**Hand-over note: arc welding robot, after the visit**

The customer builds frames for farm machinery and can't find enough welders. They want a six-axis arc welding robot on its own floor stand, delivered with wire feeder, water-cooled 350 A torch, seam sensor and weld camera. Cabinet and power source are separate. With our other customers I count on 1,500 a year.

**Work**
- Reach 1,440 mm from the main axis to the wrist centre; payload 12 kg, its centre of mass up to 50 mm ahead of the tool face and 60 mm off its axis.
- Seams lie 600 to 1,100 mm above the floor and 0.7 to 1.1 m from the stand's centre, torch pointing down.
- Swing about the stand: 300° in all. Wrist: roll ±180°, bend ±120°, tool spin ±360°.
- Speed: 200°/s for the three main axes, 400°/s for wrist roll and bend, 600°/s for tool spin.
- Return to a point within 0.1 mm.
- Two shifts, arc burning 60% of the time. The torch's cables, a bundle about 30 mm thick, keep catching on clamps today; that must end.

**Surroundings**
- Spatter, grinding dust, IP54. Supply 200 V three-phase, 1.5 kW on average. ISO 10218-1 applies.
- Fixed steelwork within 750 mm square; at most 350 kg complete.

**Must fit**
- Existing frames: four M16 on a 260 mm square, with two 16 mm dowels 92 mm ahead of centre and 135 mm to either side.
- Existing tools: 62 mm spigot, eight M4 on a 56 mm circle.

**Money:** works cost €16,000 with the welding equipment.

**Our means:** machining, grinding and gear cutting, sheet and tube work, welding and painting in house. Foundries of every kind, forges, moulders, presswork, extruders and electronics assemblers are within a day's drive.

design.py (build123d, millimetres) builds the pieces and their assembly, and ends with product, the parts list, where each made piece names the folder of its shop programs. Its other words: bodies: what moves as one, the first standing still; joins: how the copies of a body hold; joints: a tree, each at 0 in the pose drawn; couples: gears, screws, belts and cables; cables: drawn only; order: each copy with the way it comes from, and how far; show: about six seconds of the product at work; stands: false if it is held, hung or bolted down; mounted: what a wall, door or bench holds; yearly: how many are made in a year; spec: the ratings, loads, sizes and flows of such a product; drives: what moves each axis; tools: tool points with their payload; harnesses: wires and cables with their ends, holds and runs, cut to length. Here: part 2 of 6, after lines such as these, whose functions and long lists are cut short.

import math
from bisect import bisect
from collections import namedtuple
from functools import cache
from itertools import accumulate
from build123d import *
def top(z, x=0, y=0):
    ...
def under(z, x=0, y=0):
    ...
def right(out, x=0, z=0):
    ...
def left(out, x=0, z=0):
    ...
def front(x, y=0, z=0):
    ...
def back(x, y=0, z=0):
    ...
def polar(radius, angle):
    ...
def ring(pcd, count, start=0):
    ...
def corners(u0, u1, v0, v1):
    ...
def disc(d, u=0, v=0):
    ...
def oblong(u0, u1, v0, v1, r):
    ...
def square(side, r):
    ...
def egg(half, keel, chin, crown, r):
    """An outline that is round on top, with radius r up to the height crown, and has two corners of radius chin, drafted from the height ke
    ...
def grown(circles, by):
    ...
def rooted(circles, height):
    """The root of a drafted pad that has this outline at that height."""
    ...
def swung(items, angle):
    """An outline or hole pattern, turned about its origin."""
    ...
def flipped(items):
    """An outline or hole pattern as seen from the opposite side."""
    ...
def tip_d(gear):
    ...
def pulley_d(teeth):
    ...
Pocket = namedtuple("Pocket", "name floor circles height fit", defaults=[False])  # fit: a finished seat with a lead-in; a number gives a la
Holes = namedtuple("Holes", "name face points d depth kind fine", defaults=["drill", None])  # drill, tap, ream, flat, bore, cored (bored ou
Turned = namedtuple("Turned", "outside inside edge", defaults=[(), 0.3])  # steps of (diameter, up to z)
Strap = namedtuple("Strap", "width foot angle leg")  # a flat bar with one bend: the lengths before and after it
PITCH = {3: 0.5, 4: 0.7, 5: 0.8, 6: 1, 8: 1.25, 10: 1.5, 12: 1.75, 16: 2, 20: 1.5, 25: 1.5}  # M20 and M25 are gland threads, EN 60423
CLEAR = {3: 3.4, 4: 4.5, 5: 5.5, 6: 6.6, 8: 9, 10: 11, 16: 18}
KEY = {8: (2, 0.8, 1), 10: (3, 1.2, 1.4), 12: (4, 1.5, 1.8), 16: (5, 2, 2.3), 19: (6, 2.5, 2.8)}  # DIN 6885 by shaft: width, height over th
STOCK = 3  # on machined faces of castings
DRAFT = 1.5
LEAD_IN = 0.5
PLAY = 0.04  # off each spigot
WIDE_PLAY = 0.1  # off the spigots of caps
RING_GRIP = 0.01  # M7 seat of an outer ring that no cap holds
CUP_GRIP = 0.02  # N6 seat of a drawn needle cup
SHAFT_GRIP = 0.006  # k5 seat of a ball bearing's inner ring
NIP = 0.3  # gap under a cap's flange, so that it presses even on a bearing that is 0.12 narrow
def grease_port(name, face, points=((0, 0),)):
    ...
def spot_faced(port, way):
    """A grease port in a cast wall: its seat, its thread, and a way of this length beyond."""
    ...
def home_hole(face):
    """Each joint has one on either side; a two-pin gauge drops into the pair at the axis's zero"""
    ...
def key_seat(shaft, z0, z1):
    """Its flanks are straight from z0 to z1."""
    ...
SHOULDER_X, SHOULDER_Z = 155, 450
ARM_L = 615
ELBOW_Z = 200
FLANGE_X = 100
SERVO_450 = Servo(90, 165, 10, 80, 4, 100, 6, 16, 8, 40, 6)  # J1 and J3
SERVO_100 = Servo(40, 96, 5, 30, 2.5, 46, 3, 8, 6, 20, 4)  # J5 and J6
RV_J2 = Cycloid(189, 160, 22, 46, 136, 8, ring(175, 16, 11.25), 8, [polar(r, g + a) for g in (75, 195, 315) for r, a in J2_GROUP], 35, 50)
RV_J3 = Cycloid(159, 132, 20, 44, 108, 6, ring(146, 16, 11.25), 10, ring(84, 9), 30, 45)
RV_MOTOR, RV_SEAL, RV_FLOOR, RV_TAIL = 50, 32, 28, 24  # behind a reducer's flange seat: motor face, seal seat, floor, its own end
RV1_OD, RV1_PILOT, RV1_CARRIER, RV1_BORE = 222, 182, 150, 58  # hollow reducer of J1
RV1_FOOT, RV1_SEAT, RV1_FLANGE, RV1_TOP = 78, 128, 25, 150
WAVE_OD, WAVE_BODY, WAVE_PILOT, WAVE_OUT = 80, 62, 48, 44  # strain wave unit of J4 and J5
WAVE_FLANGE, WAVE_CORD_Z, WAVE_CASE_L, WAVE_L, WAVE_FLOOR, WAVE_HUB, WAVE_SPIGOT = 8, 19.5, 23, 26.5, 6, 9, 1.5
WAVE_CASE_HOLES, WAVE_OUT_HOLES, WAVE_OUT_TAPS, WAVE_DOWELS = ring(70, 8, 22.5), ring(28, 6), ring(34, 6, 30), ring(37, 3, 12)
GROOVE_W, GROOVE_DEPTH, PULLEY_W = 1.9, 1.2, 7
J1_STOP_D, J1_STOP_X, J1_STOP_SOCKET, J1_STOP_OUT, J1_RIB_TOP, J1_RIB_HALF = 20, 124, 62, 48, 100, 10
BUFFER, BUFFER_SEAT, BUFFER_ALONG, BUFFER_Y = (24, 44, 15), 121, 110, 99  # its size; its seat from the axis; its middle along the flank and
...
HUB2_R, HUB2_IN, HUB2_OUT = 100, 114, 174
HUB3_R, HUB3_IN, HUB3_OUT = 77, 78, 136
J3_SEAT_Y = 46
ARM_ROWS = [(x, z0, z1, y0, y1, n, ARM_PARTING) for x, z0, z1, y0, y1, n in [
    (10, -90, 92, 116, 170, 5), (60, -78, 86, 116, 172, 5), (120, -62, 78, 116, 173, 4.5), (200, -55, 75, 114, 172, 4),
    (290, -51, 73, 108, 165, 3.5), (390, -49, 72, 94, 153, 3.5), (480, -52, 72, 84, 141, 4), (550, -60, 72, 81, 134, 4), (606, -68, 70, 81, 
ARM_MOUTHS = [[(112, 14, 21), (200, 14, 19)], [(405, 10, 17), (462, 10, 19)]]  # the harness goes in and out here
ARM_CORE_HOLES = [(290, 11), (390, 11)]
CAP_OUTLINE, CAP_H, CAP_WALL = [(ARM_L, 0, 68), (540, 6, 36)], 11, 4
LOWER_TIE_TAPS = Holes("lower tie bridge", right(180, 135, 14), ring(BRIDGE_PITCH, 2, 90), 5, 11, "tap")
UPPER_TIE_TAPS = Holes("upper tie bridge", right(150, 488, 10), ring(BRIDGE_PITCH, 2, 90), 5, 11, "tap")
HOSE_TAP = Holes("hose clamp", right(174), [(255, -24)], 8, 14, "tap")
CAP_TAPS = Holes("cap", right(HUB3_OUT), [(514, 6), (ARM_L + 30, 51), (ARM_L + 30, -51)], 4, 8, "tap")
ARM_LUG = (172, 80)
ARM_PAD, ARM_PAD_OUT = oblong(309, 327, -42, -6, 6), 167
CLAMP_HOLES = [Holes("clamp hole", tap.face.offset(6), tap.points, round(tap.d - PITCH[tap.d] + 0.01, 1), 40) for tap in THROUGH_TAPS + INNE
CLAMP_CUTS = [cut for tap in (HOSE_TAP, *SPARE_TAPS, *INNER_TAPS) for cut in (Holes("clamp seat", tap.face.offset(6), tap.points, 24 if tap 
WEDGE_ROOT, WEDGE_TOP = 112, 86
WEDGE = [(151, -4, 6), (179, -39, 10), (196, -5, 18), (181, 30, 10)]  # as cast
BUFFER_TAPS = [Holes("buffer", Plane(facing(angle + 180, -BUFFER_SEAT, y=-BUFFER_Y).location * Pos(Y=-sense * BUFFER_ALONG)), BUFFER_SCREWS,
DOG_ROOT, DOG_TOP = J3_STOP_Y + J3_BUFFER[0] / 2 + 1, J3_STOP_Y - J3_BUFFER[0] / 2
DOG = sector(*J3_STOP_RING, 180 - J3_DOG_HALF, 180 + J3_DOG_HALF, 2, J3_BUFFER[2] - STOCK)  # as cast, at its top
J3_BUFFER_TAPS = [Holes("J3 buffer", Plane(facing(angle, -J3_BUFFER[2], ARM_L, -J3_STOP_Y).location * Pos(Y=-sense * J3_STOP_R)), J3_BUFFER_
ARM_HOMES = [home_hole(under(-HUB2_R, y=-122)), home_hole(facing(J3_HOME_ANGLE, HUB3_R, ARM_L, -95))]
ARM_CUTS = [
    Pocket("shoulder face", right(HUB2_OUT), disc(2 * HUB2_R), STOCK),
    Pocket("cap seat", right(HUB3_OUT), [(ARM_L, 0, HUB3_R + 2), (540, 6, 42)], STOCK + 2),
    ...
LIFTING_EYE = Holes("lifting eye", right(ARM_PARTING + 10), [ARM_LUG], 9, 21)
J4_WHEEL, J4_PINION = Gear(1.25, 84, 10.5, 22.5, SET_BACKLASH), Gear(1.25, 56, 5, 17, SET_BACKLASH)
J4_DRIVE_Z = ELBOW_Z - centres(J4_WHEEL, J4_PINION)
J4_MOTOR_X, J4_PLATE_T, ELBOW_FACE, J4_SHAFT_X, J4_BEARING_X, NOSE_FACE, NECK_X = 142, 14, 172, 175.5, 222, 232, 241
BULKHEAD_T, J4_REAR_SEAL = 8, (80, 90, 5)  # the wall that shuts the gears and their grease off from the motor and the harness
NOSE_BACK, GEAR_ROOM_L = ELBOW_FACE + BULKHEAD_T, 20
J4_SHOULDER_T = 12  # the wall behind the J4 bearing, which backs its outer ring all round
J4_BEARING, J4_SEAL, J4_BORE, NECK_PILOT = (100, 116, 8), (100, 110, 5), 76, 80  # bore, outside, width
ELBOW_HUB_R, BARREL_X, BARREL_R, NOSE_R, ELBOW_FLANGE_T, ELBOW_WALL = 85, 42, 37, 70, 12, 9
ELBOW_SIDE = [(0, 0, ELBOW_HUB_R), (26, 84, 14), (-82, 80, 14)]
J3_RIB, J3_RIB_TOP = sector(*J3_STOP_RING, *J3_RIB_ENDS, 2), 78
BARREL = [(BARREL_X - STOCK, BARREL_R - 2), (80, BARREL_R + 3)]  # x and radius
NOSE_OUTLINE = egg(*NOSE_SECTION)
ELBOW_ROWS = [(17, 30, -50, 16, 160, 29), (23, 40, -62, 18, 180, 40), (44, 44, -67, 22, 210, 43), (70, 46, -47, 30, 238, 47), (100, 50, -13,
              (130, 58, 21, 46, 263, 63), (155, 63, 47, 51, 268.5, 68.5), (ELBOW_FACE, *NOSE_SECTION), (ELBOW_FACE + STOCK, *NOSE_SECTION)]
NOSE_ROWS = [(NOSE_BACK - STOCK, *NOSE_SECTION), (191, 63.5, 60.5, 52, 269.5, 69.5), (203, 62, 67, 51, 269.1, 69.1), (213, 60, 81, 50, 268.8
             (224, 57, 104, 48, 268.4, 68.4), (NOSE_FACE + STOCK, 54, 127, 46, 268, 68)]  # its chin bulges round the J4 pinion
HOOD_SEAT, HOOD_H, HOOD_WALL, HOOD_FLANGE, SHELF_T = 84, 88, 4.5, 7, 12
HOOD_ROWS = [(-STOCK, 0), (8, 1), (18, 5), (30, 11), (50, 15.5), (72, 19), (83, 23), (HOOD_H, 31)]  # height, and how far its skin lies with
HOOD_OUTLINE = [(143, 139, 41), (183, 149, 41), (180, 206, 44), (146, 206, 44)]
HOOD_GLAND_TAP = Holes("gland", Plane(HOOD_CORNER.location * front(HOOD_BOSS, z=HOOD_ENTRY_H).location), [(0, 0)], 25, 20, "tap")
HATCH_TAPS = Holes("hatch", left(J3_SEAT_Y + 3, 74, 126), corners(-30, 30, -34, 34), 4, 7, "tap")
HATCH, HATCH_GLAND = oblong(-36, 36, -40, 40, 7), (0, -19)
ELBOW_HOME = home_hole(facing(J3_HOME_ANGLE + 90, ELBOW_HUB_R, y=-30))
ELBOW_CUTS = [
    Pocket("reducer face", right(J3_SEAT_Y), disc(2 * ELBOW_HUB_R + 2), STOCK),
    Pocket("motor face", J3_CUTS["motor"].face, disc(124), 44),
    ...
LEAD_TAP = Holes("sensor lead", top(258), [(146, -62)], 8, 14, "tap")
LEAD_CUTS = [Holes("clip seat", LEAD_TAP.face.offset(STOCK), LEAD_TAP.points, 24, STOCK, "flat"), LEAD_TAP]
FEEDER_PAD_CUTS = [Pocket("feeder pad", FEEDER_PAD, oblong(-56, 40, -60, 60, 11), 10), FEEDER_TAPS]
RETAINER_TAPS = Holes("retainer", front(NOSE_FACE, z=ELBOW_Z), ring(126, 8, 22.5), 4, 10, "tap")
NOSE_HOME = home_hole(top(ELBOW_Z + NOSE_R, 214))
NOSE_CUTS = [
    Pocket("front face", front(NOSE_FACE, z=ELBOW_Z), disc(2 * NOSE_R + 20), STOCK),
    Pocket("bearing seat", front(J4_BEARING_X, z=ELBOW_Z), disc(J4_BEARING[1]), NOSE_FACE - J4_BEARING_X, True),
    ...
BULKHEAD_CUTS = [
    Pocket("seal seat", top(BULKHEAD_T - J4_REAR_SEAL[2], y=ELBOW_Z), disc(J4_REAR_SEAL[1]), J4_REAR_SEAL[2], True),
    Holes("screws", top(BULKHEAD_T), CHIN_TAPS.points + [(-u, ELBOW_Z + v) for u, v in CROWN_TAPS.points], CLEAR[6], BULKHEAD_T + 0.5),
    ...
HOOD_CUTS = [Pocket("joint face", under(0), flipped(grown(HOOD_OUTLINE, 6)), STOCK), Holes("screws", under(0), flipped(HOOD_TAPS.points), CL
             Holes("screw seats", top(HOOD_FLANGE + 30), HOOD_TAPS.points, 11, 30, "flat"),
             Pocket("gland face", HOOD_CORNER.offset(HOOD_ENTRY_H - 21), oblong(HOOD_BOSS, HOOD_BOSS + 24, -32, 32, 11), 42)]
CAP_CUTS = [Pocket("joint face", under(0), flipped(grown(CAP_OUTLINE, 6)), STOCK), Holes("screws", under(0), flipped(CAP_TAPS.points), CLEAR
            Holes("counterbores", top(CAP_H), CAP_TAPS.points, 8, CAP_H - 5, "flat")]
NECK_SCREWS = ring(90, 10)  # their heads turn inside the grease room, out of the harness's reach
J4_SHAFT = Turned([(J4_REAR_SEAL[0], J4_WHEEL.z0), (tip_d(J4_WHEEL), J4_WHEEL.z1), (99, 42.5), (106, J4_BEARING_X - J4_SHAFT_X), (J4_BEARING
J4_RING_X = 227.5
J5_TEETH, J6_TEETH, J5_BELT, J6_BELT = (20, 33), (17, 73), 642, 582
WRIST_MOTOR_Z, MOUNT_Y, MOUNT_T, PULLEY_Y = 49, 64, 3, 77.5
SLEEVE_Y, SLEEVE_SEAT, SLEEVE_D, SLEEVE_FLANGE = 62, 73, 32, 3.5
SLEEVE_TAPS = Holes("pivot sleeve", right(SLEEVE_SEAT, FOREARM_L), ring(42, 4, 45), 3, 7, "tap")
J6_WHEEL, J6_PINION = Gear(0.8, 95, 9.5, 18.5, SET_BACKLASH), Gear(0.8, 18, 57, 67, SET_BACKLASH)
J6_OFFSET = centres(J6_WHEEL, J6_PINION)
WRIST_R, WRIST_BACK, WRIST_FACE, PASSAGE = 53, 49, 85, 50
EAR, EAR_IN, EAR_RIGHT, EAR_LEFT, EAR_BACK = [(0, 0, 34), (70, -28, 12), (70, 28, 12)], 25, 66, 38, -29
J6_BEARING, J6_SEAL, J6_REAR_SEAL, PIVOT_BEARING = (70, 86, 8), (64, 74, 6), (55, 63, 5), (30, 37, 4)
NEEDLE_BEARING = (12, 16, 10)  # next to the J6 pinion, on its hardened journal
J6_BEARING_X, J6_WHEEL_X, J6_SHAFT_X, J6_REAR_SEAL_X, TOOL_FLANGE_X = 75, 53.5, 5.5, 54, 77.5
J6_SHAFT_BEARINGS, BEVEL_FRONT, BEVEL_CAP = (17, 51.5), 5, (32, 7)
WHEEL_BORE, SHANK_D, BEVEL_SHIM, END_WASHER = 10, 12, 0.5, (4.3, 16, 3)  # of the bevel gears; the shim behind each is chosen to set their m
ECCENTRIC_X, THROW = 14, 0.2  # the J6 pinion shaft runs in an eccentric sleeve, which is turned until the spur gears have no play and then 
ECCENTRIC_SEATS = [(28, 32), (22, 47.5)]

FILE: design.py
J6_CAP_TAPS = Holes("bearing cap", front(WRIST_FACE), ring(95, 8, 22.5), 3, 7.5, "tap")
EAR_TAPS = Holes("flexspline", left(EAR_LEFT - WAVE_SPIGOT), WAVE_OUT_HOLES, 4, 13.5, "tap")
EAR_DOWEL, DOWEL_DEPTH = flipped(WAVE_DOWELS)[0], 5  # beside the screws it carries the J5 torque, in a slot that leaves the centring to the spigot
LOCK_TAP = Holes("eccentric lock", right(EAR_RIGHT, 36, THROW), [(0, 0)], 5, 9, "tap")
J6_PLUG_TAPS = [grease_port("grease inlet", top(30, -8, -J6_OFFSET)), grease_port("grease vent", top(WRIST_R - 2, 66))]
WRIST_HOMES = [home_hole(under(-EAR[0][2] - 0.5, y=31.5)), home_hole(under(-WRIST_R, 66))]
WRIST_CUTS = [
    Pocket("front face", front(WRIST_FACE), disc(2 * WRIST_R + 12), STOCK),
    Pocket("bearing seat", front(J6_BEARING_X), disc(J6_BEARING[1]), WRIST_FACE - J6_BEARING_X, True),
    Pocket("gear room", front(J6_REAR_SEAL_X + 5), disc(81), J6_BEARING_X - J6_REAR_SEAL_X - 5),
    Pocket("rear seal", front(J6_REAR_SEAL_X), disc(J6_REAR_SEAL[1]), 5, True),
    Pocket("passage", front(WRIST_BACK - 1), disc(57), 6), J6_CAP_TAPS,
    Pocket("cap face", back(EAR_BACK, -J6_OFFSET), square(56, 11), 6),
    Holes("bevel room", back(EAR_BACK, -J6_OFFSET), [(0, 0)], BEVEL_CAP[0], ECCENTRIC_X + 2 - EAR_BACK, "bore"),
    *[Holes("eccentric seat", back(ECCENTRIC_X + 2, -J6_OFFSET, THROW), [(0, 0)], d, z - short, "bore") for (d, z), short in zip(ECCENTRIC_SEATS, (2, 1.5))],
    Holes("pinion room", back(J6_SHAFT_X + J6_PINION.z0 - 0.5, -J6_OFFSET), [(0, 0)], tip_d(J6_PINION) + 1.5, 11.5, "flat"),
    Pocket("right ear", right(EAR_RIGHT), oblong(-55, 105, -60, 60, 18), STOCK + 1),
    Pocket("pivot bearing", right(SLEEVE_Y), disc(PIVOT_BEARING[1] - RING_GRIP), PIVOT_BEARING[2], True),
    Pocket("bevel pinion way", right(52), disc(34), SLEEVE_Y - 52), LOCK_TAP,
    Pocket("left ear", left(EAR_LEFT), oblong(-50, WRIST_BACK - 1, -55, 55, 11), STOCK + 1),
    Pocket("flexspline seat", EAR_TAPS.face, disc(WAVE_OUT), WAVE_SPIGOT, True), EAR_TAPS,
    Pocket("dowel slot", EAR_TAPS.face.offset(-DOWEL_DEPTH), [(k * EAR_DOWEL[0], k * EAR_DOWEL[1], 2.01) for k in (0.98, 1.02)], DOWEL_DEPTH),
    *spot_faced(J6_PLUG_TAPS[0], 6), *spot_faced(J6_PLUG_TAPS[1], 3),
]
J5_HOUSING = Turned([(WAVE_PILOT - PLAY, 2), (WAVE_OD - 2, 8), (34, 15.5)], [(28 - RING_GRIP, 9), (24, 10.5), (26 - RING_GRIP, 15.5)])
J5_SHAFT_Y, J5_SHAFT = 54.5, Turned([(7.98, 8.7), (15 + SHAFT_GRIP, 15.5), (17 + SHAFT_GRIP, 22), (19.5, 23), (7.98, 29.5)], edge=0.2)
J6_SHAFT = Turned([(WHEEL_BORE + SHAFT_GRIP, 17.5), (NEEDLE_BEARING[0], J6_PINION.z0), (tip_d(J6_PINION), J6_PINION.z1)], edge=0.2)
KEY_L, LONG_KEY_L = 6, 10  # DIN 6885: form A on J5, form B on J6
J5_KEYS, J6_KEY = (4.5, 26.4), 5  # their middles along the shafts
J5_SHAFT_CUTS = [Holes("end screw", top(J5_SHAFT.outside[-1][1]), [(0, 0)], 4, 8, "tap"), Holes("end screw", under(0), [(0, 0)], 4, 8, "tap"),
                 key_seat(8, J5_KEYS[0] - 2, J5_KEYS[0] + 2), key_seat(8, J5_KEYS[1] - 2, J5_KEYS[1] + 4)]
J6_SHAFT_CUTS = [Holes("end screw", under(0), [(0, 0)], 4, 8, "tap"), key_seat(WHEEL_BORE, -1, J6_KEY + LONG_KEY_L / 2)]
PINION_BEARINGS = (SLEEVE_Y + 0.5, PULLEY_Y - 7)
PIVOT_FLOAT = 0.5  # the J5 reducer alone fixes the wrist along its axis; the pivot bearing slides on the sleeve
PIVOT_SLEEVE = Turned([(PIVOT_BEARING[0], PIVOT_BEARING[2] + PIVOT_FLOAT), (SLEEVE_D - PLAY, SLEEVE_SEAT - SLEEVE_Y), (52, 14.5)], [(24 - RING_GRIP, 6.5), (22, 8.5), (24 - RING_GRIP, 14.5)])
SLEEVE_CUTS = [Holes("screws", top(14.5), SLEEVE_TAPS.points, CLEAR[3], SLEEVE_FLANGE + 1, "sink")]
ECCENTRIC = Turned([(d + 0.5, z) for d, z in ECCENTRIC_SEATS], [(22 - RING_GRIP, 9), (19.5, 10), (14, ECCENTRIC_SEATS[1][1] - NEEDLE_BEARING[2]),
                                                              (NEEDLE_BEARING[1] - CUP_GRIP, ECCENTRIC_SEATS[1][1])], 0.5)  # before its outside is ground off centre
ECCENTRIC_GROUND = Turned([(d - PLAY / 2, z) for d, z in ECCENTRIC_SEATS], edge=0)
ECCENTRIC_CUTS = [Pocket("spanner notch", under(2), [(side * 9, 0, 3), (side * 16, 0, 3)], 2) for side in (-1, 1)]
RING_GEAR = Turned([(J6_REAR_SEAL[0], J6_WHEEL.z0), (tip_d(J6_WHEEL), J6_WHEEL.z1), (73.5, 21.5), (J6_BEARING[0], 23.5)], [(PASSAGE, 23.5)])
TOOL_FLANGE = Turned([(J6_BEARING[0], 5.5), (75, 8.5), (J6_SEAL[0], 17.5), (62 - PLAY, 22.5)], [(PASSAGE, 22.5)])
RING_GEAR_TAPS = Holes("ring gear", under(0), ring(62, 12, 15), 3, 6.2, "tap")
TOOL_TAPS = Holes("tool", top(FLANGE_X - TOOL_FLANGE_X), ring(56, 8, 22.5), 4, 8, "tap")
TOOL_DOWEL = Holes("locating pin", TOOL_TAPS.face, ring(56, 1, 90), 4, 5, "ream")
J6_CAP = Turned([(J6_BEARING[1] - WIDE_PLAY, 2 + NIP), (104, 11)], [(80, 4), (70, 5), (J6_SEAL[1], 11)])
J6_CAP_CUTS = [Holes("counterbores", top(11), J6_CAP_TAPS.points, 6, 3.5, "flat"), Holes("screws", top(7.5), J6_CAP_TAPS.points, CLEAR[3], 6)]
PULLEY_HUB, PULLEY_FLANGE_D = PULLEY_Y - MOUNT_Y - SERVO_100.collar, 23


def motor_pulley(teeth):
    return Turned([(15, PULLEY_HUB - 1.5), (PULLEY_FLANGE_D, PULLEY_HUB), (pulley_d(teeth), PULLEY_HUB + PULLEY_W)], [(8, PULLEY_HUB + PULLEY_W)], 0.2)


J5_PULLEY = Turned([(pulley_d(J5_TEETH[1]), PULLEY_W)], [(8, PULLEY_W)], 0.2)
J6_PULLEY = Turned([(pulley_d(J6_TEETH[1]), PULLEY_W)], [(SHANK_D, PULLEY_W)], 0.2)

# ---------------------------------------------------------------- Welding equipment
BRACKET_T, BRACKET_HALF, BRACKET_BACK, BRACKET_NECK, BRACKET_FRONT, BRACKET_DROP, TONGUE_HALF = 3, 66, -335, -52, 32, 56, 36
BEAM_T, BEAM = 10, [(BRACKET_BACK + 8, -44, 8), (BRACKET_NECK, -44, 8), (BRACKET_FRONT - 6, 6 - TONGUE_HALF, 6), (BRACKET_FRONT - 6, TONGUE_HALF - 6, 6), (BRACKET_NECK, 44, 8), (BRACKET_BACK + 8, 44, 8)]
INSULATOR_T, INSULATOR = 3, oblong(-270, -45, -52, 52, 10)
BUSH_HOLE, BUSH_FLANGE, LARGE_WASHER = 9, 2, (6.6, 22, 2)  # of the insulated feeder screws; the washer spreads 9 kN to 28 MPa on the bush
FEEDER_X, FEEDER_HALF, FEEDER_H, FEEDER_OUTLET, OUTLET_L = (-280, -8), 66, 156, 93, 46
FEEDER_SCREWS = corners(-245, -75, -40, 40)
STRAP_T, STRAP_BEND = 6, 8
HOSE_ARM, HOSE_ARM_X, HOSE_ARM_SCREWS = Strap(50, 69, 28, 102), -356, corners(-324, -298, -14, 14)  # arm and horn swing clear of the J2 motor
HORN_D, HORN_WALL, HORN_ROOT, HORN_FEEDS, HORN_BEND, HORN_R = 35, 2, 50, (82, 70), 76, 110
HORN_WEB, HORN_WEB_T = [(0, 0), (31, 0), (31, 5), (4, 76), (0, 76)], 8
CONDUIT_D, CONDUIT_AT, CONDUIT_BORE = 8, 85, 13  # the wire conduit is gripped at the feeder only, and slides through its guide on the head
HOSE_STAY, STAY_REACH, STAY_DROP, STAY_TILT = Strap(44, 59, 90, 64), 215, 50, 8  # it holds up the dress pack's loop over the tray
HOSE_D, LEAD_D, HOSE_PILLAR, LOOP_PILLAR, CLIP_T = 45, 15, 30, 15, 1.5


def clip_middle(cable, screw):
    return 0, cable / 2 + CLIP_T + screw + 1, cable / 2 + CLIP_T


ADAPTER_X, ADAPTER_D, ADAPTER_L = 96, 72, 22  # it insulates the torch from the arm: no screw or pin of one side reaches the other
ADAPTER = Turned([(ADAPTER_D, ADAPTER_L)], [(62, 4), (44, ADAPTER_L)], 0.5)
ADAPTER_GRIP, SMALL_WASHER = 5, (4.3, 8, 0.5)  # under its screws
ADAPTER_TAPS = Holes("sensor bracket", top(ADAPTER_L), ring(58, 4, 45), 5, 14, "tap")
TORCH_DOWEL = Holes("torch dowel", top(ADAPTER_L), ring(58, 1, 180), 4, 7, "ream")  # clocks the sensors' bracket and the torch
ADAPTER_CUTS = [Holes("counterbores", top(ADAPTER_L), TOOL_TAPS.points, 8.5, ADAPTER_L - 4 - ADAPTER_GRIP, "flat"),
                Holes("screws", top(4 + ADAPTER_GRIP), TOOL_TAPS.points, CLEAR[4], ADAPTER_GRIP + 0.5),
                ADAPTER_TAPS, TORCH_DOWEL, Holes("flange dowel", under(4), flipped(TOOL_DOWEL.points), 4, 5.5, "ream")]
# The ring at the flange passes the sensors' signals and air across J6, so that their outer lead bends with J5 only
SLIP_RING_D, SLIP_ROTOR_D, SLIP_SKIRT, SLIP_RING_L = 108, 92, 10, 19
SLIP_INLET = Plane(Pos(-8, 60) * Rot(Z=135) * front(0, z=4).location)
SLIP_RING_TAPS = [Holes("set screw", Plane(Rot(Z=angle) * front(SLIP_RING_D / 2 + 2, z=4.5 - SLIP_SKIRT).location), [(0, 0)], 4, 4, "tap") for angle in (30, 150, 270)]
SLIP_OUTLETS, NIPPLE_D, NIPPLE_L = {"knife": polar(41, 22), "sensor": polar(41, 112), "camera": polar(41, 158), "throttle": polar(41, 338)}, 9, 10  # they also drive the rotor
CARRIER_T, CARRIER = 8, [(0, 0, 50), (6, 106, 8), (-6, 106, 8), (-78, -18, 8), (-78, -36, 8), (-14, -74, 6), (14, -74, 6)]  # the sensors' bracket
SUNK_HOLE, SUNK_DEPTH = 5.8, 0.2  # for M5 countersunk screws, whose heads lie this far under the face
SENSOR_SIZE, SENSOR_LEAN, SENSOR_RAIL, SHIELD_L = (44, 82, 48), 18, 14, 24
SENSOR_HOLDER_T, SENSOR_HOLDER = 24, [(57, 5, 5), (110, 5, 5), (126, 16, 5), (113, 23, -6), (87, 59, 8), (66, 36, 8)]
SENSOR_RELIEF, SENSOR_FEET = [(64, 12, 4), (86, 12, 4), (76, 42, 4), (70, 33, 4)], [(0, 66), (0, 100)]
SENSOR_PLACE = Pos(0, 110, 20) * Rot(X=90 + SENSOR_LEAN)
SENSOR_HOLES = Holes("sensor", back(-SENSOR_SIZE[0] / 2, z=SENSOR_RAIL / 2 + 1), [(-16, 0), (-42, 0)], CLEAR[5], (SENSOR_SIZE[0] - SENSOR_HOLDER_T) / 2)
CAMERA_SIZE, CAMERA_OUT, CAMERA_SCREWS = (36, 56, 46), 70, [(0, 9), (0, 22)]
CAMERA_LEAN, CAMERA_SKEW = 10, 6  # the slant of its holder and of the two holes in it aim the camera at the arc
CAMERA_HOLDER_T, CAMERA_HOLDER_W, CAMERA_HOLDER_H, CAMERA_SIDE = 30, 28, 36, -15
CAMERA_PLACE = Pos(-CAMERA_OUT, CAMERA_SIDE) * Rot(X=90 + CAMERA_SKEW) * Pos(Y=7) * Rot(Z=-CAMERA_LEAN)
CAMERA_FEET = [(side * 9 - CAMERA_OUT, CAMERA_SIDE - CAMERA_HOLDER_W / 2) for side in (-1, 1)]
CASE_LID_T = 1.5
THROTTLE_AT, THROTTLE_SIZE, THROTTLE_PORT = -66, (36, 26, 44), 15  # sets the air for the camera's window
LENS_D, LENS_L = 18, 7
KNIFE_SIZE, KNIFE_X, KNIFE_SCREWS = (12, 24, 10), 15.5, ring(16, 2, 90)  # an air knife beside each lens blows across it, square to the torch and 350 behind the arc
MOUNT_D, MOUNT_L, MOUNT_FLANGE, HOLDER_L = 66, 73, 7, 52
TORCH_TAPS = Holes("torch mount", top(CARRIER_T), ring(80, 4, 45), 5, CARRIER_T + 2, "tap")
MOUNT_BORE, SWIVEL_Z, SWIVEL_COLLAR, SWIVEL_SPIGOT = 40, 38, (44, 14, 20), 28  # the rotary coupling for current, water, gas and the collision switch in the mount: it stays with the cable while J6 turns
NECK_D, NECK_L, NECK_BEND, NECK_R, NOZZLE_L = 22, 205, 22, 110, 72


# ---------------------------------------------------------------- Sketches and features that several pieces share

def cross_section(x, y0, y1, z0, z1, n, mid, slope):
    """The outline across X at x: y0 to y1 wide at height mid, z0 to z1 high. n: 2 an ellipse, 3 full, 6 nearly square; (above, below) if they differ. Both halves lean in from mid by slope, the draft."""
    y, half, edges = (y0 + y1) / 2, (y1 - y0) / 2, []
    for high, power in zip((z1 - mid, z0 - mid), n if isinstance(n, tuple) else (n, n)):
        lean = min(slope * abs(high), 0.6 * half)
        turns = [k * math.pi / 400 for k in range(401)]
        rise = [abs(math.sin(t)) ** (2 / power) if 0 < k < 400 else 0 for k, t in enumerate(turns)]
        fine = [Vector(x, y + (half - lean * r) * math.copysign(abs(math.cos(t)) ** (2 / power), math.cos(t)), mid + high * r) for t, r in zip(turns, rise)]
        run = [0, *accumulate((b - a).length for a, b in zip(fine, fine[1:]))]
        spots = [(bisect(run, s := run[-1] * k / 12) - 1, s) for k in range(1, 12)]
        points = [fine[0], *(fine[i] + (fine[i + 1] - fine[i]) * ((s - run[i]) / (run[i + 1] - run[i])) for i, s in spots), fine[-1]]
        ways = [Vector(0, -lean, way * high).normalized() * (run[-1] / 12) for way in (1, -1)]
        edges.append(Edge.make_spline(points, ways, parameters=list(range(13)), scale=False))
    return Wire(edges)


def even(rows):
    """Rows at even steps, on curves that pass through the given ones and never overshoot them: a loft through uneven sections bulges."""
    steps = [math.hypot(b[0] - a[0], max(abs(v - u) for u, v in zip(a[1:5], b[1:5]))) for a, b in zip(rows, rows[1:])]
    rates = [[(v - u) / h for u, v in zip(a, b)] for a, b, h in zip(rows, rows[1:], steps)]
    slopes = [rates[0], *([2 * p * q / (p + q) if p * q > 0 else 0 for p, q in zip(a, b)] for a, b in zip(rates, rates[1:])), rates[-1]]
    out, count = [], min(max(round(sum(steps) / 15), 20), 40)
    for i in range(count):
        s, k = i * sum(steps) / (count - 1), 0
        while k < len(steps) - 1 and s > steps[k]:
            s, k = s - steps[k], k + 1
        t, h = s / steps[k], steps[k]
        out.append([(1 + 2 * t) * (1 - t) ** 2 * a + t * (1 - t) ** 2 * h * p + t * t * (3 - 2 * t) * b + t * t * (t - 1) * h * q for a, b, p, q in zip(rows[k], rows[k + 1], slopes[k], slopes[k + 1])])
    return out


def flowing(rows, at):
    """A smooth solid along X through rows (x, y0, y1, z0, z1, n, mid), drafted from mid."""
    return Solid.make_loft([at * cross_section(*r, math.tan(math.radians(DRAFT))) for r in even(rows)])


def tangents(circles):
    """For each corner circle: itself, and the directions from its centre in which the outline meets and leaves it."""
    def normal(a, b):
        return math.degrees(math.atan2(b[1] - a[1], b[0] - a[0]) - math.acos((a[2] - b[2]) / math.dist(a[:2], b[:2])))
    ways = [normal(a, b) for a, b in zip(circles, circles[1:] + circles[:1])]
    return [(c, a, a + (b - a) % 360 - 360 * (c[2] < 0)) for c, a, b in zip(circles, ways[-1:] + ways, ways)]


def outline(circles):
    """The face inside the corner circles and their common tangents."""
    if len(circles) == 1:
        return Face(Wire.make_circle(circles[0][2], top(0, *circles[0][:2])))
    arcs = [[Vector(u, v) + Vector(*polar(r, t)) for t in (a, (a + b) / 2, b)] for (u, v, r), a, b in tangents(circles)]
    return Face(Wire([edge for arc, after in zip(arcs, arcs[1:] + arcs[:1]) for edge in (Edge.make_three_point_arc(*arc), Edge.make_line(arc[2], after[0]))]))


def hull(rows, wall=0):
    """A smooth solid along X through rows (x, and the sizes of an egg), or the room within its wall."""
    return Solid.make_loft([front(x) * outline(grown(egg(*sizes), -wall)).outer_wire() for x, *sizes in even(rows)])


def polygon(points):
    return Face(Wire.make_polygon([(*p, 0) for p in points]))


def pad(plane, circles, height, edge=0, draft=DRAFT):
    """A drafted pad on a plane, with its upper edge rounded."""
    upper = grown(circles, -height * math.tan(math.radians(draft)))
    with BuildPart() as boss:
        loft([plane * outline(circles), plane.offset(height) * outline(upper)], ruled=True)
        if edge:
            fillet(boss.faces().sort_by(Axis(plane.origin, plane.z_dir))[-1].edges(), edge)
    return boss.part


def barrel(stations, z=0):
    """A solid of revolution about a line along X, through stations (x, radius)."""
    half = polygon([(stations[0][0], 0), *stations, (stations[-1][0], 0)])
    return Solid.revolve(Pos(Z=z) * Rot(X=-90) * half, 360, Axis((0, 0, z), (1, 0, 0)))


def spun(points, mode=Mode.ADD):
    """Revolves the half section (radius, z) about Z."""
    revolve(Plane.XZ * polygon(points), Axis.Z, mode=mode)


def rod(d, z0, z1, at=((0, 0),), mode=Mode.ADD):
    extrude([top(z0) * outline(disc(d, *p)) for p in at], z1 - z0, dir=(0, 0, 1), mode=mode)


def bore(d, z0, z1, at=((0, 0),)):
    rod(d, z0, z1, at, Mode.SUBTRACT)


def prism(plane, circles, height, mode=Mode.ADD):
    extrude(plane * outline(circles), height, dir=plane.z_dir, mode=mode)


def stepped(steps, edge, outward):
    """One side of a turned piece as points (radius, z), with its proud corners chamfered."""
    points, z0 = [], 0
    for k, (d, z1) in enumerate(steps):
        before, after = (min(edge, outward * (d - steps[j][0]) / 4) if 0 <= j < len(steps) else edge for j in (k - 1, k + 1))
        points += [(d / 2 - outward * before, z0), (d / 2, z0 + before)] if before > 0 else [(d / 2, z0)]
        points += [(d / 2, z1 - after), (d / 2 - outward * after, z1)] if after > 0 else [(d / 2, z1)]
        z0 = z1
    return points


def half_section(piece):
    inside = stepped(piece.inside, piece.edge, -1) or [(0, 0), (0, piece.outside[-1][1])]
    return Plane.XZ * polygon(stepped(piece.outside, piece.edge, 1) + inside[::-1])


def tap_pitch(holes):
    return holes.fine or PITCH.get(holes.d)


def drilled(holes):
    """Diameter and depth of the drill that opens these holes."""
    if holes.kind == "tap":
        return round(holes.d - tap_pitch(holes) + 0.01, 1), holes.depth + 2 * tap_pitch(holes)
    if holes.kind == "ream":
        return holes.d - (0.2 if holes.d < 13 else 0.5), holes.depth + 1
    return holes.d, holes.depth


def lead_of(seat):
    return LEAD_IN if seat.fit is True else seat.fit


def machine(*features):
    """Cuts pockets, seats and hole patterns into the piece in hand."""
    for f in features:
        if isinstance(f, Pocket):
            prism(f.floor, f.circles, f.height, Mode.SUBTRACT)
            if f.fit:
                (u, v, r), lead = f.circles[0], lead_of(f)
                with Locations(f.floor.location * Pos(u, v, f.height - lead / 2)):
                    Cone(r, r + lead, lead, mode=Mode.SUBTRACT)
            continue
        d, depth = drilled(f)
        point = 0 if f.kind in ("flat", "bore", "cored") else d / 2 / math.tan(math.radians(70))
        mouth = [(f.d, 0), (f.d / 2, -f.d / 2)] if f.kind == "sink" else [(f.d / 2, 0)]
        step = [(f.d / 2, -f.depth), (d / 2, -f.depth)] if d < f.d else []
        hole = Solid.revolve(Plane.XZ * polygon([(0, 0), *mouth, *step, (d / 2, -depth), (0, -depth - point)]), 360, Axis.Z)
        with Locations(*[f.face.location * Pos(*p) for p in f.points]):
            add(hole, mode=Mode.SUBTRACT)


def flank(module, teeth, backlash):
    """An involute flank of 20 degrees from root to tip: radius, and angle from the tooth's middle."""
    pitch = module * teeth / 2
    base, root = pitch * math.cos(math.radians(20)), pitch - 1.25 * module
    involute = lambda r: math.tan(math.acos(min(base / r, 1))) - math.acos(min(base / r, 1))
    half = (math.pi * module / 2 - backlash) / (2 * pitch) + involute(pitch)
    return [(r, math.degrees(half - involute(r))) for r in (root + 2.25 * module * k / 5 for k in range(6))]


def gear_teeth(gear):
    """Cuts the gaps of a spur gear; one tooth points along +X."""
    side, step, edges = flank(gear.module, gear.teeth, gear.backlash), 360 / gear.teeth, []
    side.append((side[-1][0] + 0.1, side[-1][1] + (side[-1][1] - side[-2][1]) * 0.1 / (side[-1][0] - side[-2][0])))
    for k in range(gear.teeth):
        rising, falling = [Vector(*polar(r, k * step - a)) for r, a in side], [Vector(*polar(r, k * step + a)) for r, a in side[::-1]]
        edges += [Edge.make_spline(rising), Edge.make_line(rising[-1], falling[0]), Edge.make_spline(falling),
                  Edge.make_line(falling[-1], polar(side[0][0], (k + 1) * step - side[0][1]))]
    gaps = Face(Wire.make_circle(tip_d(gear) / 2 + 2), [Wire(edges)])
    extrude(top(gear.z0) * gaps, gear.z1 - gear.z0, dir=(0, 0, 1), mode=Mode.SUBTRACT)


def keyway(shaft, z0, z1):
    width, _, depth = KEY[shaft]
    extrude(top(z0) * polygon(corners(0, shaft / 2 + depth, -width / 2, width / 2)), z1 - z0, mode=Mode.SUBTRACT)


def fitted_key(shaft, z0, z1):
    width, proud, _ = KEY[shaft]
    extrude(top(z0) * polygon(corners(shaft / 2 - 1, shaft / 2 + proud, -width / 2, width / 2)), z1 - z0)


def hexagon(flats, z0, z1, mode=Mode.ADD):
    extrude(top(z0) * polygon(ring(flats / math.cos(math.radians(30)), 6)), z1 - z0, mode=mode)


# ---------------------------------------------------------------- Pedestal and tray

FLOOR_TAPS = Holes("foot bolts", top(PLATE_T), [(0, 0), (-FOOT_BOLT_PITCH, 0)], 16, PLATE_T + 4, "tap")
ANCHOR_HOLES = Holes("anchors", top(PLATE_T), [(36, 0), (-20, 48), (-20, -48)], 14, PLATE_T + 1, "sink")  # the floor is drilled through them for M12 countersunk anchors
FOOT_HOLES = Holes("foot bolts", top(PLATE_T), FOOT_BOLTS, 20, PLATE_T + 1)
TOP_TAPS = Holes("robot bolts", top(TOP_T), BASE_BOLTS, 16, TOP_T + 4, "tap")
TOP_DOWELS = Holes("dowels", top(TOP_T), BASE_DOWELS, 16, TOP_T + 2, "ream")
COLUMN_TAPS = [Holes("tray collar", side(COLUMN / 2, z=TRAY_Z + TRAY_T - 2 * PLATE_T), seen(COLLAR_HOLES), 8, COLUMN_WALL + 3, "tap") for side, seen in ((right, list), (left, flipped), (front, list))]


def make_floor_plate():
    with BuildPart() as plate:
        extrude(outline(disc(FLOOR_PLATE_D)), PLATE_T)
        chamfer(plate.edges().group_by(Axis.Z)[-1], PLATE_EDGE)
        machine(FLOOR_TAPS, ANCHOR_HOLES)
    return plate.part


def make_foot_plate():
    with BuildPart() as plate:
        extrude(outline(square(FOOT_PLATE, FOOT_PLATE_R)), PLATE_T)
        chamfer(plate.edges().filter_by(Plane.XY), PLATE_EDGE)
        bore(VENT_D, 0, PLATE_T)
        machine(FOOT_HOLES)
    return plate.part


def make_column():
    with BuildPart() as column:
        with BuildSketch():
            RectangleRounded(COLUMN, COLUMN, COLUMN_R)
            RectangleRounded(COLUMN - 2 * COLUMN_WALL, COLUMN - 2 * COLUMN_WALL, COLUMN_R - COLUMN_WALL, mode=Mode.SUBTRACT)
        extrude(amount=COLUMN_L)
        machine(*COLUMN_TAPS)
    return column.part


def make_gusset():
    with BuildPart() as gusset:
        with BuildSketch():
            Polygon((GUSSET_LAND, 0), (GUSSET_W, 0), (GUSSET_W, GUSSET_LAND), (GUSSET_LAND, GUSSET_H), (0, GUSSET_H), (0, GUSSET_LAND), align=None)
        extrude(amount=GUSSET_T)
    return gusset.part


def make_top_plate():
    with BuildPart() as plate:
        extrude(outline(square(TOP_PLATE, TOP_PLATE_R)), TOP_T)
        chamfer(plate.edges().filter_by(Plane.XY), PLATE_EDGE)
        machine(TOP_TAPS, TOP_DOWELS)
    return plate.part


TRAY_OPENING = [(COLUMN / 2, -TRAY_HALF), (COLUMN / 2, TRAY_HALF), (-TRAY_HALF / math.tan(math.radians(TRAY_GAP)), TRAY_HALF),
                polar(2 * TRAY_R, 180 - TRAY_GAP), polar(2 * TRAY_R, 180 + TRAY_GAP), (-TRAY_HALF / math.tan(math.radians(TRAY_GAP)), -TRAY_HALF)]
TRAY_LIP = (TRAY_H - TRAY_WALL_H) * math.tan(math.radians(TRAY_FLARE))
RIM_SECTION = [(-TRAY_T, 0), (0, 0), (0, TRAY_WALL_H), (TRAY_LIP, TRAY_H), (TRAY_LIP - 2.3, TRAY_H + 1.9), (-TRAY_T, TRAY_WALL_H + 1.1)]  # outward and up


def make_tray_floor():
    with BuildPart() as floor:
        with BuildSketch():
            Circle(TRAY_R - TRAY_T)
            add(polygon(TRAY_OPENING), mode=Mode.SUBTRACT)
            with Locations(*[Rot(Z=angle) * Pos(X=r) for angle in TRAY_TIES for r in TRAY_SLOTS]):
                SlotOverall(12, 4, rotation=90, mode=Mode.SUBTRACT)
        extrude(amount=TRAY_T)
    return floor.part


def make_tray_rim():
    with BuildPart() as rim:
        revolve(Rot(Z=TRAY_GAP - 180) * Pos(X=TRAY_R) * (Plane.XZ * polygon(RIM_SECTION)), Axis.Z, 360 - 2 * TRAY_GAP)
    return rim.part


def make_tray_collar():
    with BuildPart() as collar:
        with BuildSketch():
            RectangleRounded(COLUMN + 2 * COLLAR_T, 2 * (TRAY_HALF + COLLAR_T), 2 * COLLAR_T)
            RectangleRounded(COLUMN, 2 * TRAY_HALF, COLLAR_T, mode=Mode.SUBTRACT)
            add(polygon(corners(-COLLAR_BACK, COLUMN, -COLUMN, -0.5)), mode=Mode.INTERSECT)
        extrude(amount=COLLAR_H)
        for side in (Plane.XZ, Plane.YZ):
            with BuildSketch(side):
                with Locations(*COLLAR_HOLES):
                    Circle(CLEAR[8] / 2)
            extrude(amount=COLUMN, mode=Mode.SUBTRACT)
    return collar.part


@cache
def make_tray_shim():
    with BuildPart() as shim:
        extrude(outline([(*p, 14) for p in COLLAR_HOLES]), TRAY_PLAY)
        with Locations(*COLLAR_HOLES):
            Hole(CLEAR[10] / 2)
    return shim.part


# ---------------------------------------------------------------- Base

def base_body():
    with BuildPart() as body:
        add(pad(top(-STOCK), square(FOOT, 20), FOOT_T + STOCK, 3))
        for x, y in BASE_BOLTS:
            add(pad(top(FOOT_T - 4), [(x, y, 18), (0.75 * x, 0.75 * y, 20)], FOOT_PAD_H + 6 - FOOT_T, 2))
        with BuildSketch(Plane.XZ) as drum:
            Polygon((0, 0), (DRUM_R - 2, 0), (DRUM_R, RIM_Z - 4), (RIM_R, RIM_Z), (RIM_R, BASE_H + STOCK), (0, BASE_H + STOCK), align=None)
            fillet(drum.vertices().filter_by_position(Axis.Y, RIM_Z - 5, RIM_Z + 1), 5)
        revolve(axis=Axis.Z)
        fillet(body.new_edges, 3)
        prism(back(-90), oblong(-BOX_NECK, BOX_NECK, -STOCK, BOX_H, 10), -80 - BOX_FRONT)
        prism(back(BOX_FRONT), oblong(-BOX_HALF, BOX_HALF, -STOCK, BOX_H, 10), BOX_FRONT - BOX_X)  # connector box
        prism(PANEL, grown(PANEL_OUTLINE, 2), STOCK)
        add(pad(top(RIM_Z + 2), oblong(DRUM_R, RIM_R + 12, -22, 22, 6), BASE_H + STOCK - RIM_Z - 2))  # lug for the home gauge
    return body.part

def base_rooms():
    """The reducer's room above the deck, and the cable room below it and in the connector box."""
    with BuildPart() as upper:
        add(pad(under(BASE_H + 30), disc(2 * DRUM_IN_R + 3), BASE_H + 30 - RV1_FOOT + 2, 5))
        add(pad(top(RV1_FOOT - 3), disc(172), STOCK + 7), mode=Mode.SUBTRACT)
        for reach, z, half in ((RV1_OD / 2 + 3, J1_RIB_TOP, J1_RIB_HALF), (RV1_PILOT / 2 + 4, J1_RIB_TOP - 10, J1_RIB_HALF - 1)):  # J1 stop rib, and its foot under the reducer's screws
            add(pad(top(RV1_FOOT - 3), oblong(-DRUM_R, -reach, -half, half, 4), z - RV1_FOOT + 3), mode=Mode.SUBTRACT)
    with BuildPart() as lower:
        add(pad(top(-30), disc(2 * DRUM_IN_R - 4), DECK_Z + 32, 5))
        prism(back(BOX_FRONT - BOX_WALL), oblong(BOX_WALL - BOX_HALF, BOX_HALF - BOX_WALL, BOX_WALL, BOX_H - BOX_WALL, 8), BOX_FRONT - BOX_WALL - BOX_X - 16)
        prism(back(-100), oblong(-70, 70, BOX_WALL, DECK_Z - 4, 8), 70)
        prism(PANEL.offset(-20), PANEL_WINDOW, 55)
        add(pad(BASE_EARTH_TAP.face.offset(-11), disc(20), 11), mode=Mode.SUBTRACT)
        add(pad(under(DECK_Z + 3), disc(144), STOCK + 3), mode=Mode.SUBTRACT)
        for u, v in BASE_TIE_TAPS.points:
            add(pad(under(DECK_Z + 3, BASE_TIE_X), disc(18, u, v), DECK_Z + 3 - BASE_TIE_Z + STOCK), mode=Mode.SUBTRACT)
        rod(TUBE_D - 2 * STOCK, 0, RV1_FOOT + 4 + STOCK)
    return upper.part, lower.part


def make_base():
    with BuildPart() as base:
        add(base_body())
        add(base_rooms(), mode=Mode.SUBTRACT)
        machine(DECK_HOLES, DRAIN, *BASE_CUTS, *DECK_CUTS, BASE_HOLES, PANEL_TAPS, BASE_EARTH_TAP, BASE_HOME)
    return base.part


TUBE_HOLES = Holes("screws", under(0), TUBE_TAPS.points, CLEAR[5], TUBE_FLANGE + 1)
SOCKET_TAPS = Holes("sockets", top(PANEL_T), [(x + u, y + v) for x, y in SOCKET_AT for u, v in SOCKET_HOLES], 3, PANEL_T + 1, "tap")
BOARD_TAPS = Holes("board", top(PANEL_T), [(BOARD_AT[0] + u, BOARD_AT[1] + v) for u, v in BOARD_HOLES], 3, PANEL_T + 1, "tap")
EARTH_AT = (13, 44)
BATTERY_TAPS = Holes("battery clip and earth", top(PANEL_T), [BATTERY_AT, EARTH_AT], 5, PANEL_T + 2, "tap")


def make_cable_tube():
    with BuildPart() as tube:
        revolve(half_section(CABLE_TUBE), Axis.Z)
        machine(TUBE_HOLES)
    return tube.part


def make_connector_plate():
    with BuildPart() as plate:
        with BuildSketch():
            add(outline(PANEL_OUTLINE))
            with Locations(*SOCKET_AT):
                RectangleRounded(*SOCKET_CUT, 2, mode=Mode.SUBTRACT)
            with Locations(*PANEL_TAPS.points):
                Circle(CLEAR[5] / 2, mode=Mode.SUBTRACT)
        extrude(amount=PANEL_T)
        machine(SOCKET_TAPS, BOARD_TAPS, BATTERY_TAPS)
    return plate.part


def make_plate_gasket():
    with BuildPart() as gasket:
        with BuildSketch():
            add(outline(PANEL_OUTLINE))
            add(outline(PANEL_WINDOW), mode=Mode.SUBTRACT)
            with Locations(*PANEL_TAPS.points):
                Circle(CLEAR[5] / 2, mode=Mode.SUBTRACT)
        extrude(amount=GASKET_T)
    return gasket.part


def make_encoder_board():
    with BuildPart() as board:
        with BuildSketch():
            Rectangle(*BOARD_SIZE)
            with Locations(*BOARD_HOLES):
                Circle(1.6, mode=Mode.SUBTRACT)
        extrude(amount=BOARD_T)
    return board.part


@cache
def make_tie_bridge():
    with BuildPart() as bridge:
        with BuildSketch():
            SlotCenterToCenter(BRIDGE_PITCH, BRIDGE_W, rotation=90)
            with Locations(*ring(BRIDGE_PITCH, 2, 90)):
                Circle(CLEAR[5] / 2, mode=Mode.SUBTRACT)
            with Locations(*ring(11, 2, 90), *ring(42, 2, 90)):
                SlotOverall(*TIE_SLOT, mode=Mode.SUBTRACT)
        extrude(amount=BRIDGE_T)
    return bridge.part


# ---------------------------------------------------------------- Turning head

def buttress_section(z, *points):
    with BuildSketch(top(z)) as wall:
        SlotArc(Edge.make_three_point_arc(*points), BUTTRESS_T)
    return wall.sketch


def head_body():
    middle, half = (POST_IN + POST_OUT) / 2, (POST_OUT - POST_IN) / 2
    with BuildPart() as body:
        add(pad(top(TABLE_Z), disc(2 * TABLE_R), TABLE_TOP - TABLE_Z, 4))
        add(pad(under(TABLE_Z), disc(2 * SKIRT_R), TABLE_Z - RV1_SEAT + STOCK))
        add(pad(top(TABLE_Z), DUCT, DUCT_TOP - TABLE_Z))
        add(pad(top(TABLE_TOP - 6, 0, J1_MOTOR_Y), oblong(-47, 47, -56, 47, 10), J1_MOTOR_Z + STOCK - TABLE_TOP + 6))
        add(pad(right(middle), POST, half, 12))
        add(pad(left(-middle), flipped(POST), half - 2, 8))
        add(pad(right(middle, SHOULDER_X, SHOULDER_Z), disc(2 * POST_R - 4), half + STOCK))
        add(pad(left(-middle, SHOULDER_X, SHOULDER_Z), square(136, 14), half + STOCK))
        add(pad(top(SHOULDER_Z + 80), POST_LUG, J2_PLUG_TAP.face.origin.Z + STOCK - SHOULDER_Z - 80))
        add(pad(top(TABLE_TOP - 4, J1_STOP_X), disc(J1_STOP_D + 12), 11))
        add(pad(under(TABLE_Z), J1_STOP_BOSS, TABLE_Z - RV1_SEAT + STOCK))
        for angle, sense in POST_FLANKS:  # square-edged landings for the J2 buffers
            along = sense * BUFFER_ALONG
            add(pad(right(middle + 8, SHOULDER_X, SHOULDER_Z), swung(oblong(POST_R - 15, POST_R + 1, along - 28, along + 28, 4), angle), half - 9, 2))
        add(pad(BRACE_TAP.face.offset(-10), disc(26, *BRACE_TAP.points[0]), 10 + STOCK))
        add(pad(STAY_TAPS.face.offset(-STAY_LUG_H), STAY_LUG, STAY_LUG_H, 1))
        loft([buttress_section(*row) for row in BUTTRESS])
        add(pad(under(DUCT_TOP + 1), flipped(DUCT_ROOM), DUCT_TOP + 1 - TABLE_TOP, 4), mode=Mode.SUBTRACT)
        add(pad(top(TABLE_TOP - 1), disc(SEAL_BOSS_D), SEAL_BOSS_H + 1, 2))
        spun([(0, RV1_SEAT - STOCK), (88, RV1_SEAT - STOCK), (87, RV1_TOP - 1), (70, RV1_TOP - 1), (69, J1_ROOF - STOCK), (0, J1_ROOF - STOCK)], Mode.SUBTRACT)
    return body.part


def head_rooms():
    """The J2 reducer's room, the hollow of the post and the hand hole in the buttress."""
    with BuildPart() as reducer:
        add(pad(left(-POST_OUT - STOCK, SHOULDER_X, SHOULDER_Z), disc(RV_J2.od - 4), POST_OUT - J2_SEAT_Y))
        add(pad(left(-POST_OUT, SHOULDER_X, SHOULDER_Z), disc(RV_J2.pilot - 4), POST_OUT - J2_SEAT_Y + RV_FLOOR - STOCK))
    hollow = pad(right(POST_IN), POST_ROOM, POST_OUT - POST_IN - POST_WALL, 5)
    return reducer.part, hollow, pad(back(170), oblong(-14, 14, 202, 244, 9), 50)


def make_turning_head():
    with BuildPart() as head:
        add(head_body())
        add(head_rooms(), mode=Mode.SUBTRACT)
        machine(*HEAD_CUTS, *J1_GREASE_PORTS, STAY_TAPS, *HEAD_HOMES)
    return head.part


def make_j1_stop_pin():
    with BuildPart() as pin:
        revolve(half_section(J1_STOP_PIN), Axis.Z)
    return pin.part


def make_centre_gear():
    with BuildPart() as gear:
        revolve(half_section(CENTRE_GEAR), Axis.Z)
        machine(*CENTRE_GEAR_CUTS)
        gear_teeth(J1_WHEEL)
    return gear.part


def make_j1_pinion():
    with BuildPart() as pinion:
        revolve(half_section(MOTOR_PINION), Axis.Z)
        keyway(SERVO_450.shaft, 0, J1_PINION.z1)
        gear_teeth(J1_PINION)
    return pinion.part


LID_TAPS = [Holes(f"{name} gland", top(DUCT_LID_T), [spot], d, DUCT_LID_T + 3, "tap") for name, spot, d in (("shoulder loop", LOOP_GLAND, 25), ("motor lead", MOTOR_GLAND, 25), ("conduit", CONDUIT_GLAND, 20))]
HATCH_GLAND_TAP = Holes("gland", top(DUCT_LID_T), [HATCH_GLAND], 20, DUCT_LID_T + 3, "tap")


def make_duct_lid():
    with BuildPart() as lid:
        extrude(outline(DUCT_LID), DUCT_LID_T)
        with Locations(*DUCT_SCREWS):
            Hole(CLEAR[5] / 2)
        machine(*LID_TAPS)
    return lid.part


def make_duct_cover():
    with BuildPart() as cover:
        extrude(outline(SIDE_COVER), SMALL_COVER_T)
        with Locations(*SIDE_TAPS.points):
            Hole(CLEAR[4] / 2)
    return cover.part


# ---------------------------------------------------------------- Lower arm

def arm_body():
    with BuildPart() as body:
        add(flowing(ARM_ROWS, Plane.XZ))
        for x, radius, inner, outer, edge in ((0, HUB2_R, HUB2_IN, HUB2_OUT, 16), (ARM_L, HUB3_R, HUB3_IN, HUB3_OUT, 6)):
            add(pad(right(ARM_PARTING, x), disc(2 * radius), outer + STOCK - ARM_PARTING, edge))
            add(pad(left(-ARM_PARTING, x), disc(2 * radius), ARM_PARTING - inner + STOCK))
        fillet([edge for edge in body.edges().filter_by(GeomType.BSPLINE) if edge.bounding_box().max.X < HUB2_R + 1], 10)
        for rv, x, inner, seat in ((RV_J2, 0, HUB2_IN, J2_SEAT_Y), (RV_J3, ARM_L, HUB3_IN, J3_SEAT_Y)):
            add(pad(right(inner - STOCK, x), disc(rv.carrier - 2 * STOCK), seat + rv.out - inner, 3), mode=Mode.SUBTRACT)
        add(pad(right(ARM_PARTING + 1), grown(CAP_OUTLINE, 2), HUB3_OUT + STOCK - ARM_PARTING - 1))
        for taps in (LOWER_TIE_TAPS, UPPER_TIE_TAPS, HOSE_TAP):
            for u, v in taps.points:
                add(pad(taps.face.offset(-22), disc(taps.d + 13, u, v), 22 + STOCK, draft=4))
        add(pad(left(2 - ARM_PARTING), flipped(WEDGE), ARM_PARTING - 2 - WEDGE_TOP))
        add(pad(left(2 - ARM_PARTING, ARM_L), flipped(rooted(DOG, ARM_PARTING - 2 - DOG_TOP)), ARM_PARTING - 2 - DOG_TOP))
        add(pad(right(ARM_PAD_OUT - 20), ARM_PAD, 20, 2, 4))
        lug = [(*ARM_LUG, 12), (ARM_LUG[0], ARM_LUG[1] - 26, 22)]
        add(pad(right(ARM_PARTING), lug, 10, 2))
        add(pad(left(-ARM_PARTING), flipped(lug), 6, 2))
    return body.part


def arm_room():
    """The hollow of the shank with its four openings."""
    rows = [(x, z0 + ARM_WALL, z1 - ARM_WALL, y0 + ARM_WALL, y1 - ARM_WALL, 3, (y0 + y1) / 2) for x, z0, z1, y0, y1, _, _ in ARM_ROWS[2:7]]
    with BuildPart() as room:
        add(flowing([(94, *rows[0][1:]), *rows[1:]], Plane.XZ))
        for mouth, depth in zip(ARM_MOUTHS, (64, 90)):
            add(pad(left(-210), flipped(grown(mouth, 1)), depth, draft=0))
        prism(left(-ARM_PARTING - 5), oblong(60, 216, -90, 90, 10), 20, Mode.SUBTRACT)  # a thicker wall from the hub to the stop wedge
        for x, z in ARM_CORE_HOLES:
            prism(left(-ARM_PARTING - 4, x, z), disc(44), 70)
    return room.part


def make_lower_arm():
    with BuildPart() as arm:
        add(arm_body())
        add(arm_room(), mode=Mode.SUBTRACT)
        machine(LIFTING_EYE, *CLAMP_HOLES, *CLAMP_CUTS, *ARM_CUTS, *BUFFER_TAPS, *J3_BUFFER_TAPS, *ARM_HOMES)
    return arm.part


def dished(circles, height, wall, rim, screws):
    """A cast cover with stock under its rim and a boss at each screw."""
    with BuildPart() as room:
        add(pad(top(-STOCK), grown(circles, -rim), height + STOCK - wall, 2, 3))
        for u, v in screws:
            add(pad(under(height), disc(17, u, -v), height + STOCK, draft=3), mode=Mode.SUBTRACT)
    with BuildPart() as cover:
        add(pad(top(-STOCK), circles, height + STOCK, 7, 4))
        add(room.part, mode=Mode.SUBTRACT)
    return cover.part


def cap_body():
    return dished(CAP_OUTLINE, CAP_H, CAP_WALL, 7, CAP_TAPS.points)


def make_arm_cap():
    with BuildPart() as cap:
        add(cap_body())
        machine(*CAP_CUTS)
    return cap.part


# ---------------------------------------------------------------- Elbow housing and J4

def elbow_body():
    with BuildPart() as cheek:  # it carries the hood, and reaches forward beside the J4 housing
        add(pad(right(30), grown(HOOD_OUTLINE, 8), HOOD_SEAT + STOCK - 30, draft=8))
        extrude(top(0) * polygon(corners(ELBOW_FACE + STOCK, NECK_X, SHELF_T - HOOD_SEAT, 0)), 2 * ELBOW_Z, mode=Mode.SUBTRACT)
    with BuildPart() as shell:
        add(hull(ELBOW_ROWS))
        for side in (-1, 1):  # draft on its back
            split(bisect_by=Plane((ELBOW_ROWS[0][0] + 0.5, 0, 0), z_dir=(*polar(1, side * 2 * DRAFT), 0)))
    with BuildPart() as body:
        add(pad(right(0), ELBOW_SIDE, J3_SEAT_Y - 1, 11))
        add(pad(left(0), flipped(ELBOW_SIDE), J3_SEAT_Y + 1, 11))
        add(pad(right(20), disc(2 * ELBOW_HUB_R - 5), J3_SEAT_Y + STOCK - 20))
        add(shell.part)
        add(barrel(BARREL, ELBOW_Z))
        add(cheek.part)
        add(pad(right(0), rooted(J3_RIB, J3_STOP_Y), J3_RIB_TOP, 1))
        add(pad(HATCH_TAPS.face.offset(-30), grown(HATCH, 2), 30 + STOCK))
        add(pad(LEAD_TAP.face.offset(-12), disc(23, *LEAD_TAP.points[0]), 12 + STOCK, draft=3))
        add(pad(right(-J3_SEAT_Y - 2), disc(120), 2 * J3_SEAT_Y + 2 - RV_MOTOR - STOCK, 3), mode=Mode.SUBTRACT)  # the J3 motor's bay
        add(pad(left(-J3_SEAT_Y - STOCK), disc(RV_J3.pilot - 5), RV_FLOOR, 3), mode=Mode.SUBTRACT)
    return body.part


def elbow_room():
    """The J4 motor's room, the way of the guide tube, and the cable bay behind the hood."""
    with BuildPart() as room:
        add(hull(ELBOW_ROWS, ELBOW_WALL))
        prism(right(-NOSE_R), oblong(28, J4_MOTOR_X - 16, -8, ELBOW_Z + NOSE_R, 8), 2 * NOSE_R, Mode.INTERSECT)
        prism(right(-NOSE_R), disc(2 * ELBOW_HUB_R - 4), 2 * NOSE_R, Mode.SUBTRACT)
        add(barrel([(0, BARREL_R + 6), (BARREL_X + 4, BARREL_R + 6), (BARREL_X + 12, BARREL_R - 3), (74, BARREL_R - 3)], ELBOW_Z), mode=Mode.SUBTRACT)
        prism(HATCH_TAPS.face.offset(-13), grown(HATCH, 4), 20, Mode.SUBTRACT)
        add(barrel([(0, 24), (66, 24), (72, 30), (126, 51), (ELBOW_FACE + 10, 51)], ELBOW_Z))
        prism(front(J4_MOTOR_X + STOCK, z=J4_DRIVE_Z), disc(90), ELBOW_FACE + 10 - J4_MOTOR_X - STOCK)
        prism(front(30, z=J4_DRIVE_Z), square(68, 8), ELBOW_FACE - 20)
        prism(front(76), oblong(-28, 28, J4_DRIVE_Z, 192, 6), ELBOW_FACE - 68)
        prism(right(20), oblong(112, 162, 160, 235, 20), HOOD_SEAT - 32)
        prism(HATCH_TAPS.face.offset(-20), oblong(-24, 24, -31, 28, 12), 55)
    return room.part


def make_elbow_housing():
    with BuildPart() as housing:
        add(elbow_body())
        add(elbow_room(), mode=Mode.SUBTRACT)
        machine(*ELBOW_CUTS, *LEAD_CUTS, *FEEDER_PAD_CUTS, ELBOW_HOME)
    return housing.part


def nose_body():
    return hull(NOSE_ROWS)


def nose_room():
    """The room of the J4 gears."""
    gears, core_print = [(0, 0, 35), (0, 60, 40)], 20
    with BuildPart() as room:
        prism(front(NOSE_BACK, z=J4_DRIVE_Z), gears, J4_BEARING_X - J4_SHOULDER_T - NOSE_BACK)
        add(Pos(X=-9) * nose_body(), mode=Mode.INTERSECT)
        prism(front(NOSE_BACK - core_print, z=J4_DRIVE_Z), gears, core_print)
        add(pad(front(NOSE_BACK - core_print, z=ELBOW_Z), disc(107), NOSE_FACE - NOSE_BACK + 2 * core_print))
    return room.part


def make_j4_housing():
    with BuildPart() as housing:
        add(nose_body())
        add(nose_room(), mode=Mode.SUBTRACT)
        machine(*NOSE_CUTS, NOSE_HOME)
    return housing.part


def bulkhead_blank():
    with BuildPart() as blank:
        extrude(outline(NOSE_OUTLINE), BULKHEAD_T)
        for d, z in ((J4_BORE, ELBOW_Z), (WAVE_BODY, J4_DRIVE_Z)):
            bore(d - 4, 0, BULKHEAD_T, [(0, z)])
    return blank.part


def make_j4_bulkhead():
    with BuildPart() as bulkhead:
        add(bulkhead_blank())
        machine(*BULKHEAD_CUTS)
    return bulkhead.part


def hood_room(wider=0):
    return pad(top(-STOCK), grown(HOOD_OUTLINE, wider - 15), HOOD_H + STOCK - HOOD_WALL + wider, 12, 7)


def hood_body():
    with BuildPart() as body:
        loft([top(z) * outline(grown(HOOD_OUTLINE, -inset)) for z, inset in even(HOOD_ROWS)])
        add(pad(HOOD_GLAND_TAP.face.offset(-22), disc(46), 22 + STOCK, draft=10))
        add(hood_room(), mode=Mode.SUBTRACT)
    return body.part


def make_cable_hood():
    with BuildPart() as hood:
        add(hood_body())
        machine(*HOOD_CUTS, HOOD_GLAND_TAP)
    return hood.part


def make_elbow_hatch():
    with BuildPart() as hatch:
        extrude(outline(HATCH), DUCT_LID_T)
        with Locations(*HATCH_TAPS.points):
            Hole(CLEAR[4] / 2)
        machine(HATCH_GLAND_TAP)
    return hatch.part


J4_SHAFT_HOLES = Holes("forearm screws", top(J4_SHAFT.outside[-1][1]), NECK_SCREWS, CLEAR[5], J4_SHAFT.outside[-1][1] - J4_WHEEL.z0 + 0.5)
J4_RING_HOLES = Holes("forearm screws", top(NECK_X - J4_RING_X), NECK_SCREWS, CLEAR[5], NECK_X - J4_RING_X + 0.5)
RETAINER_HOLES = Holes("screws", top(9), RETAINER_TAPS.points, CLEAR[4], 7.5)
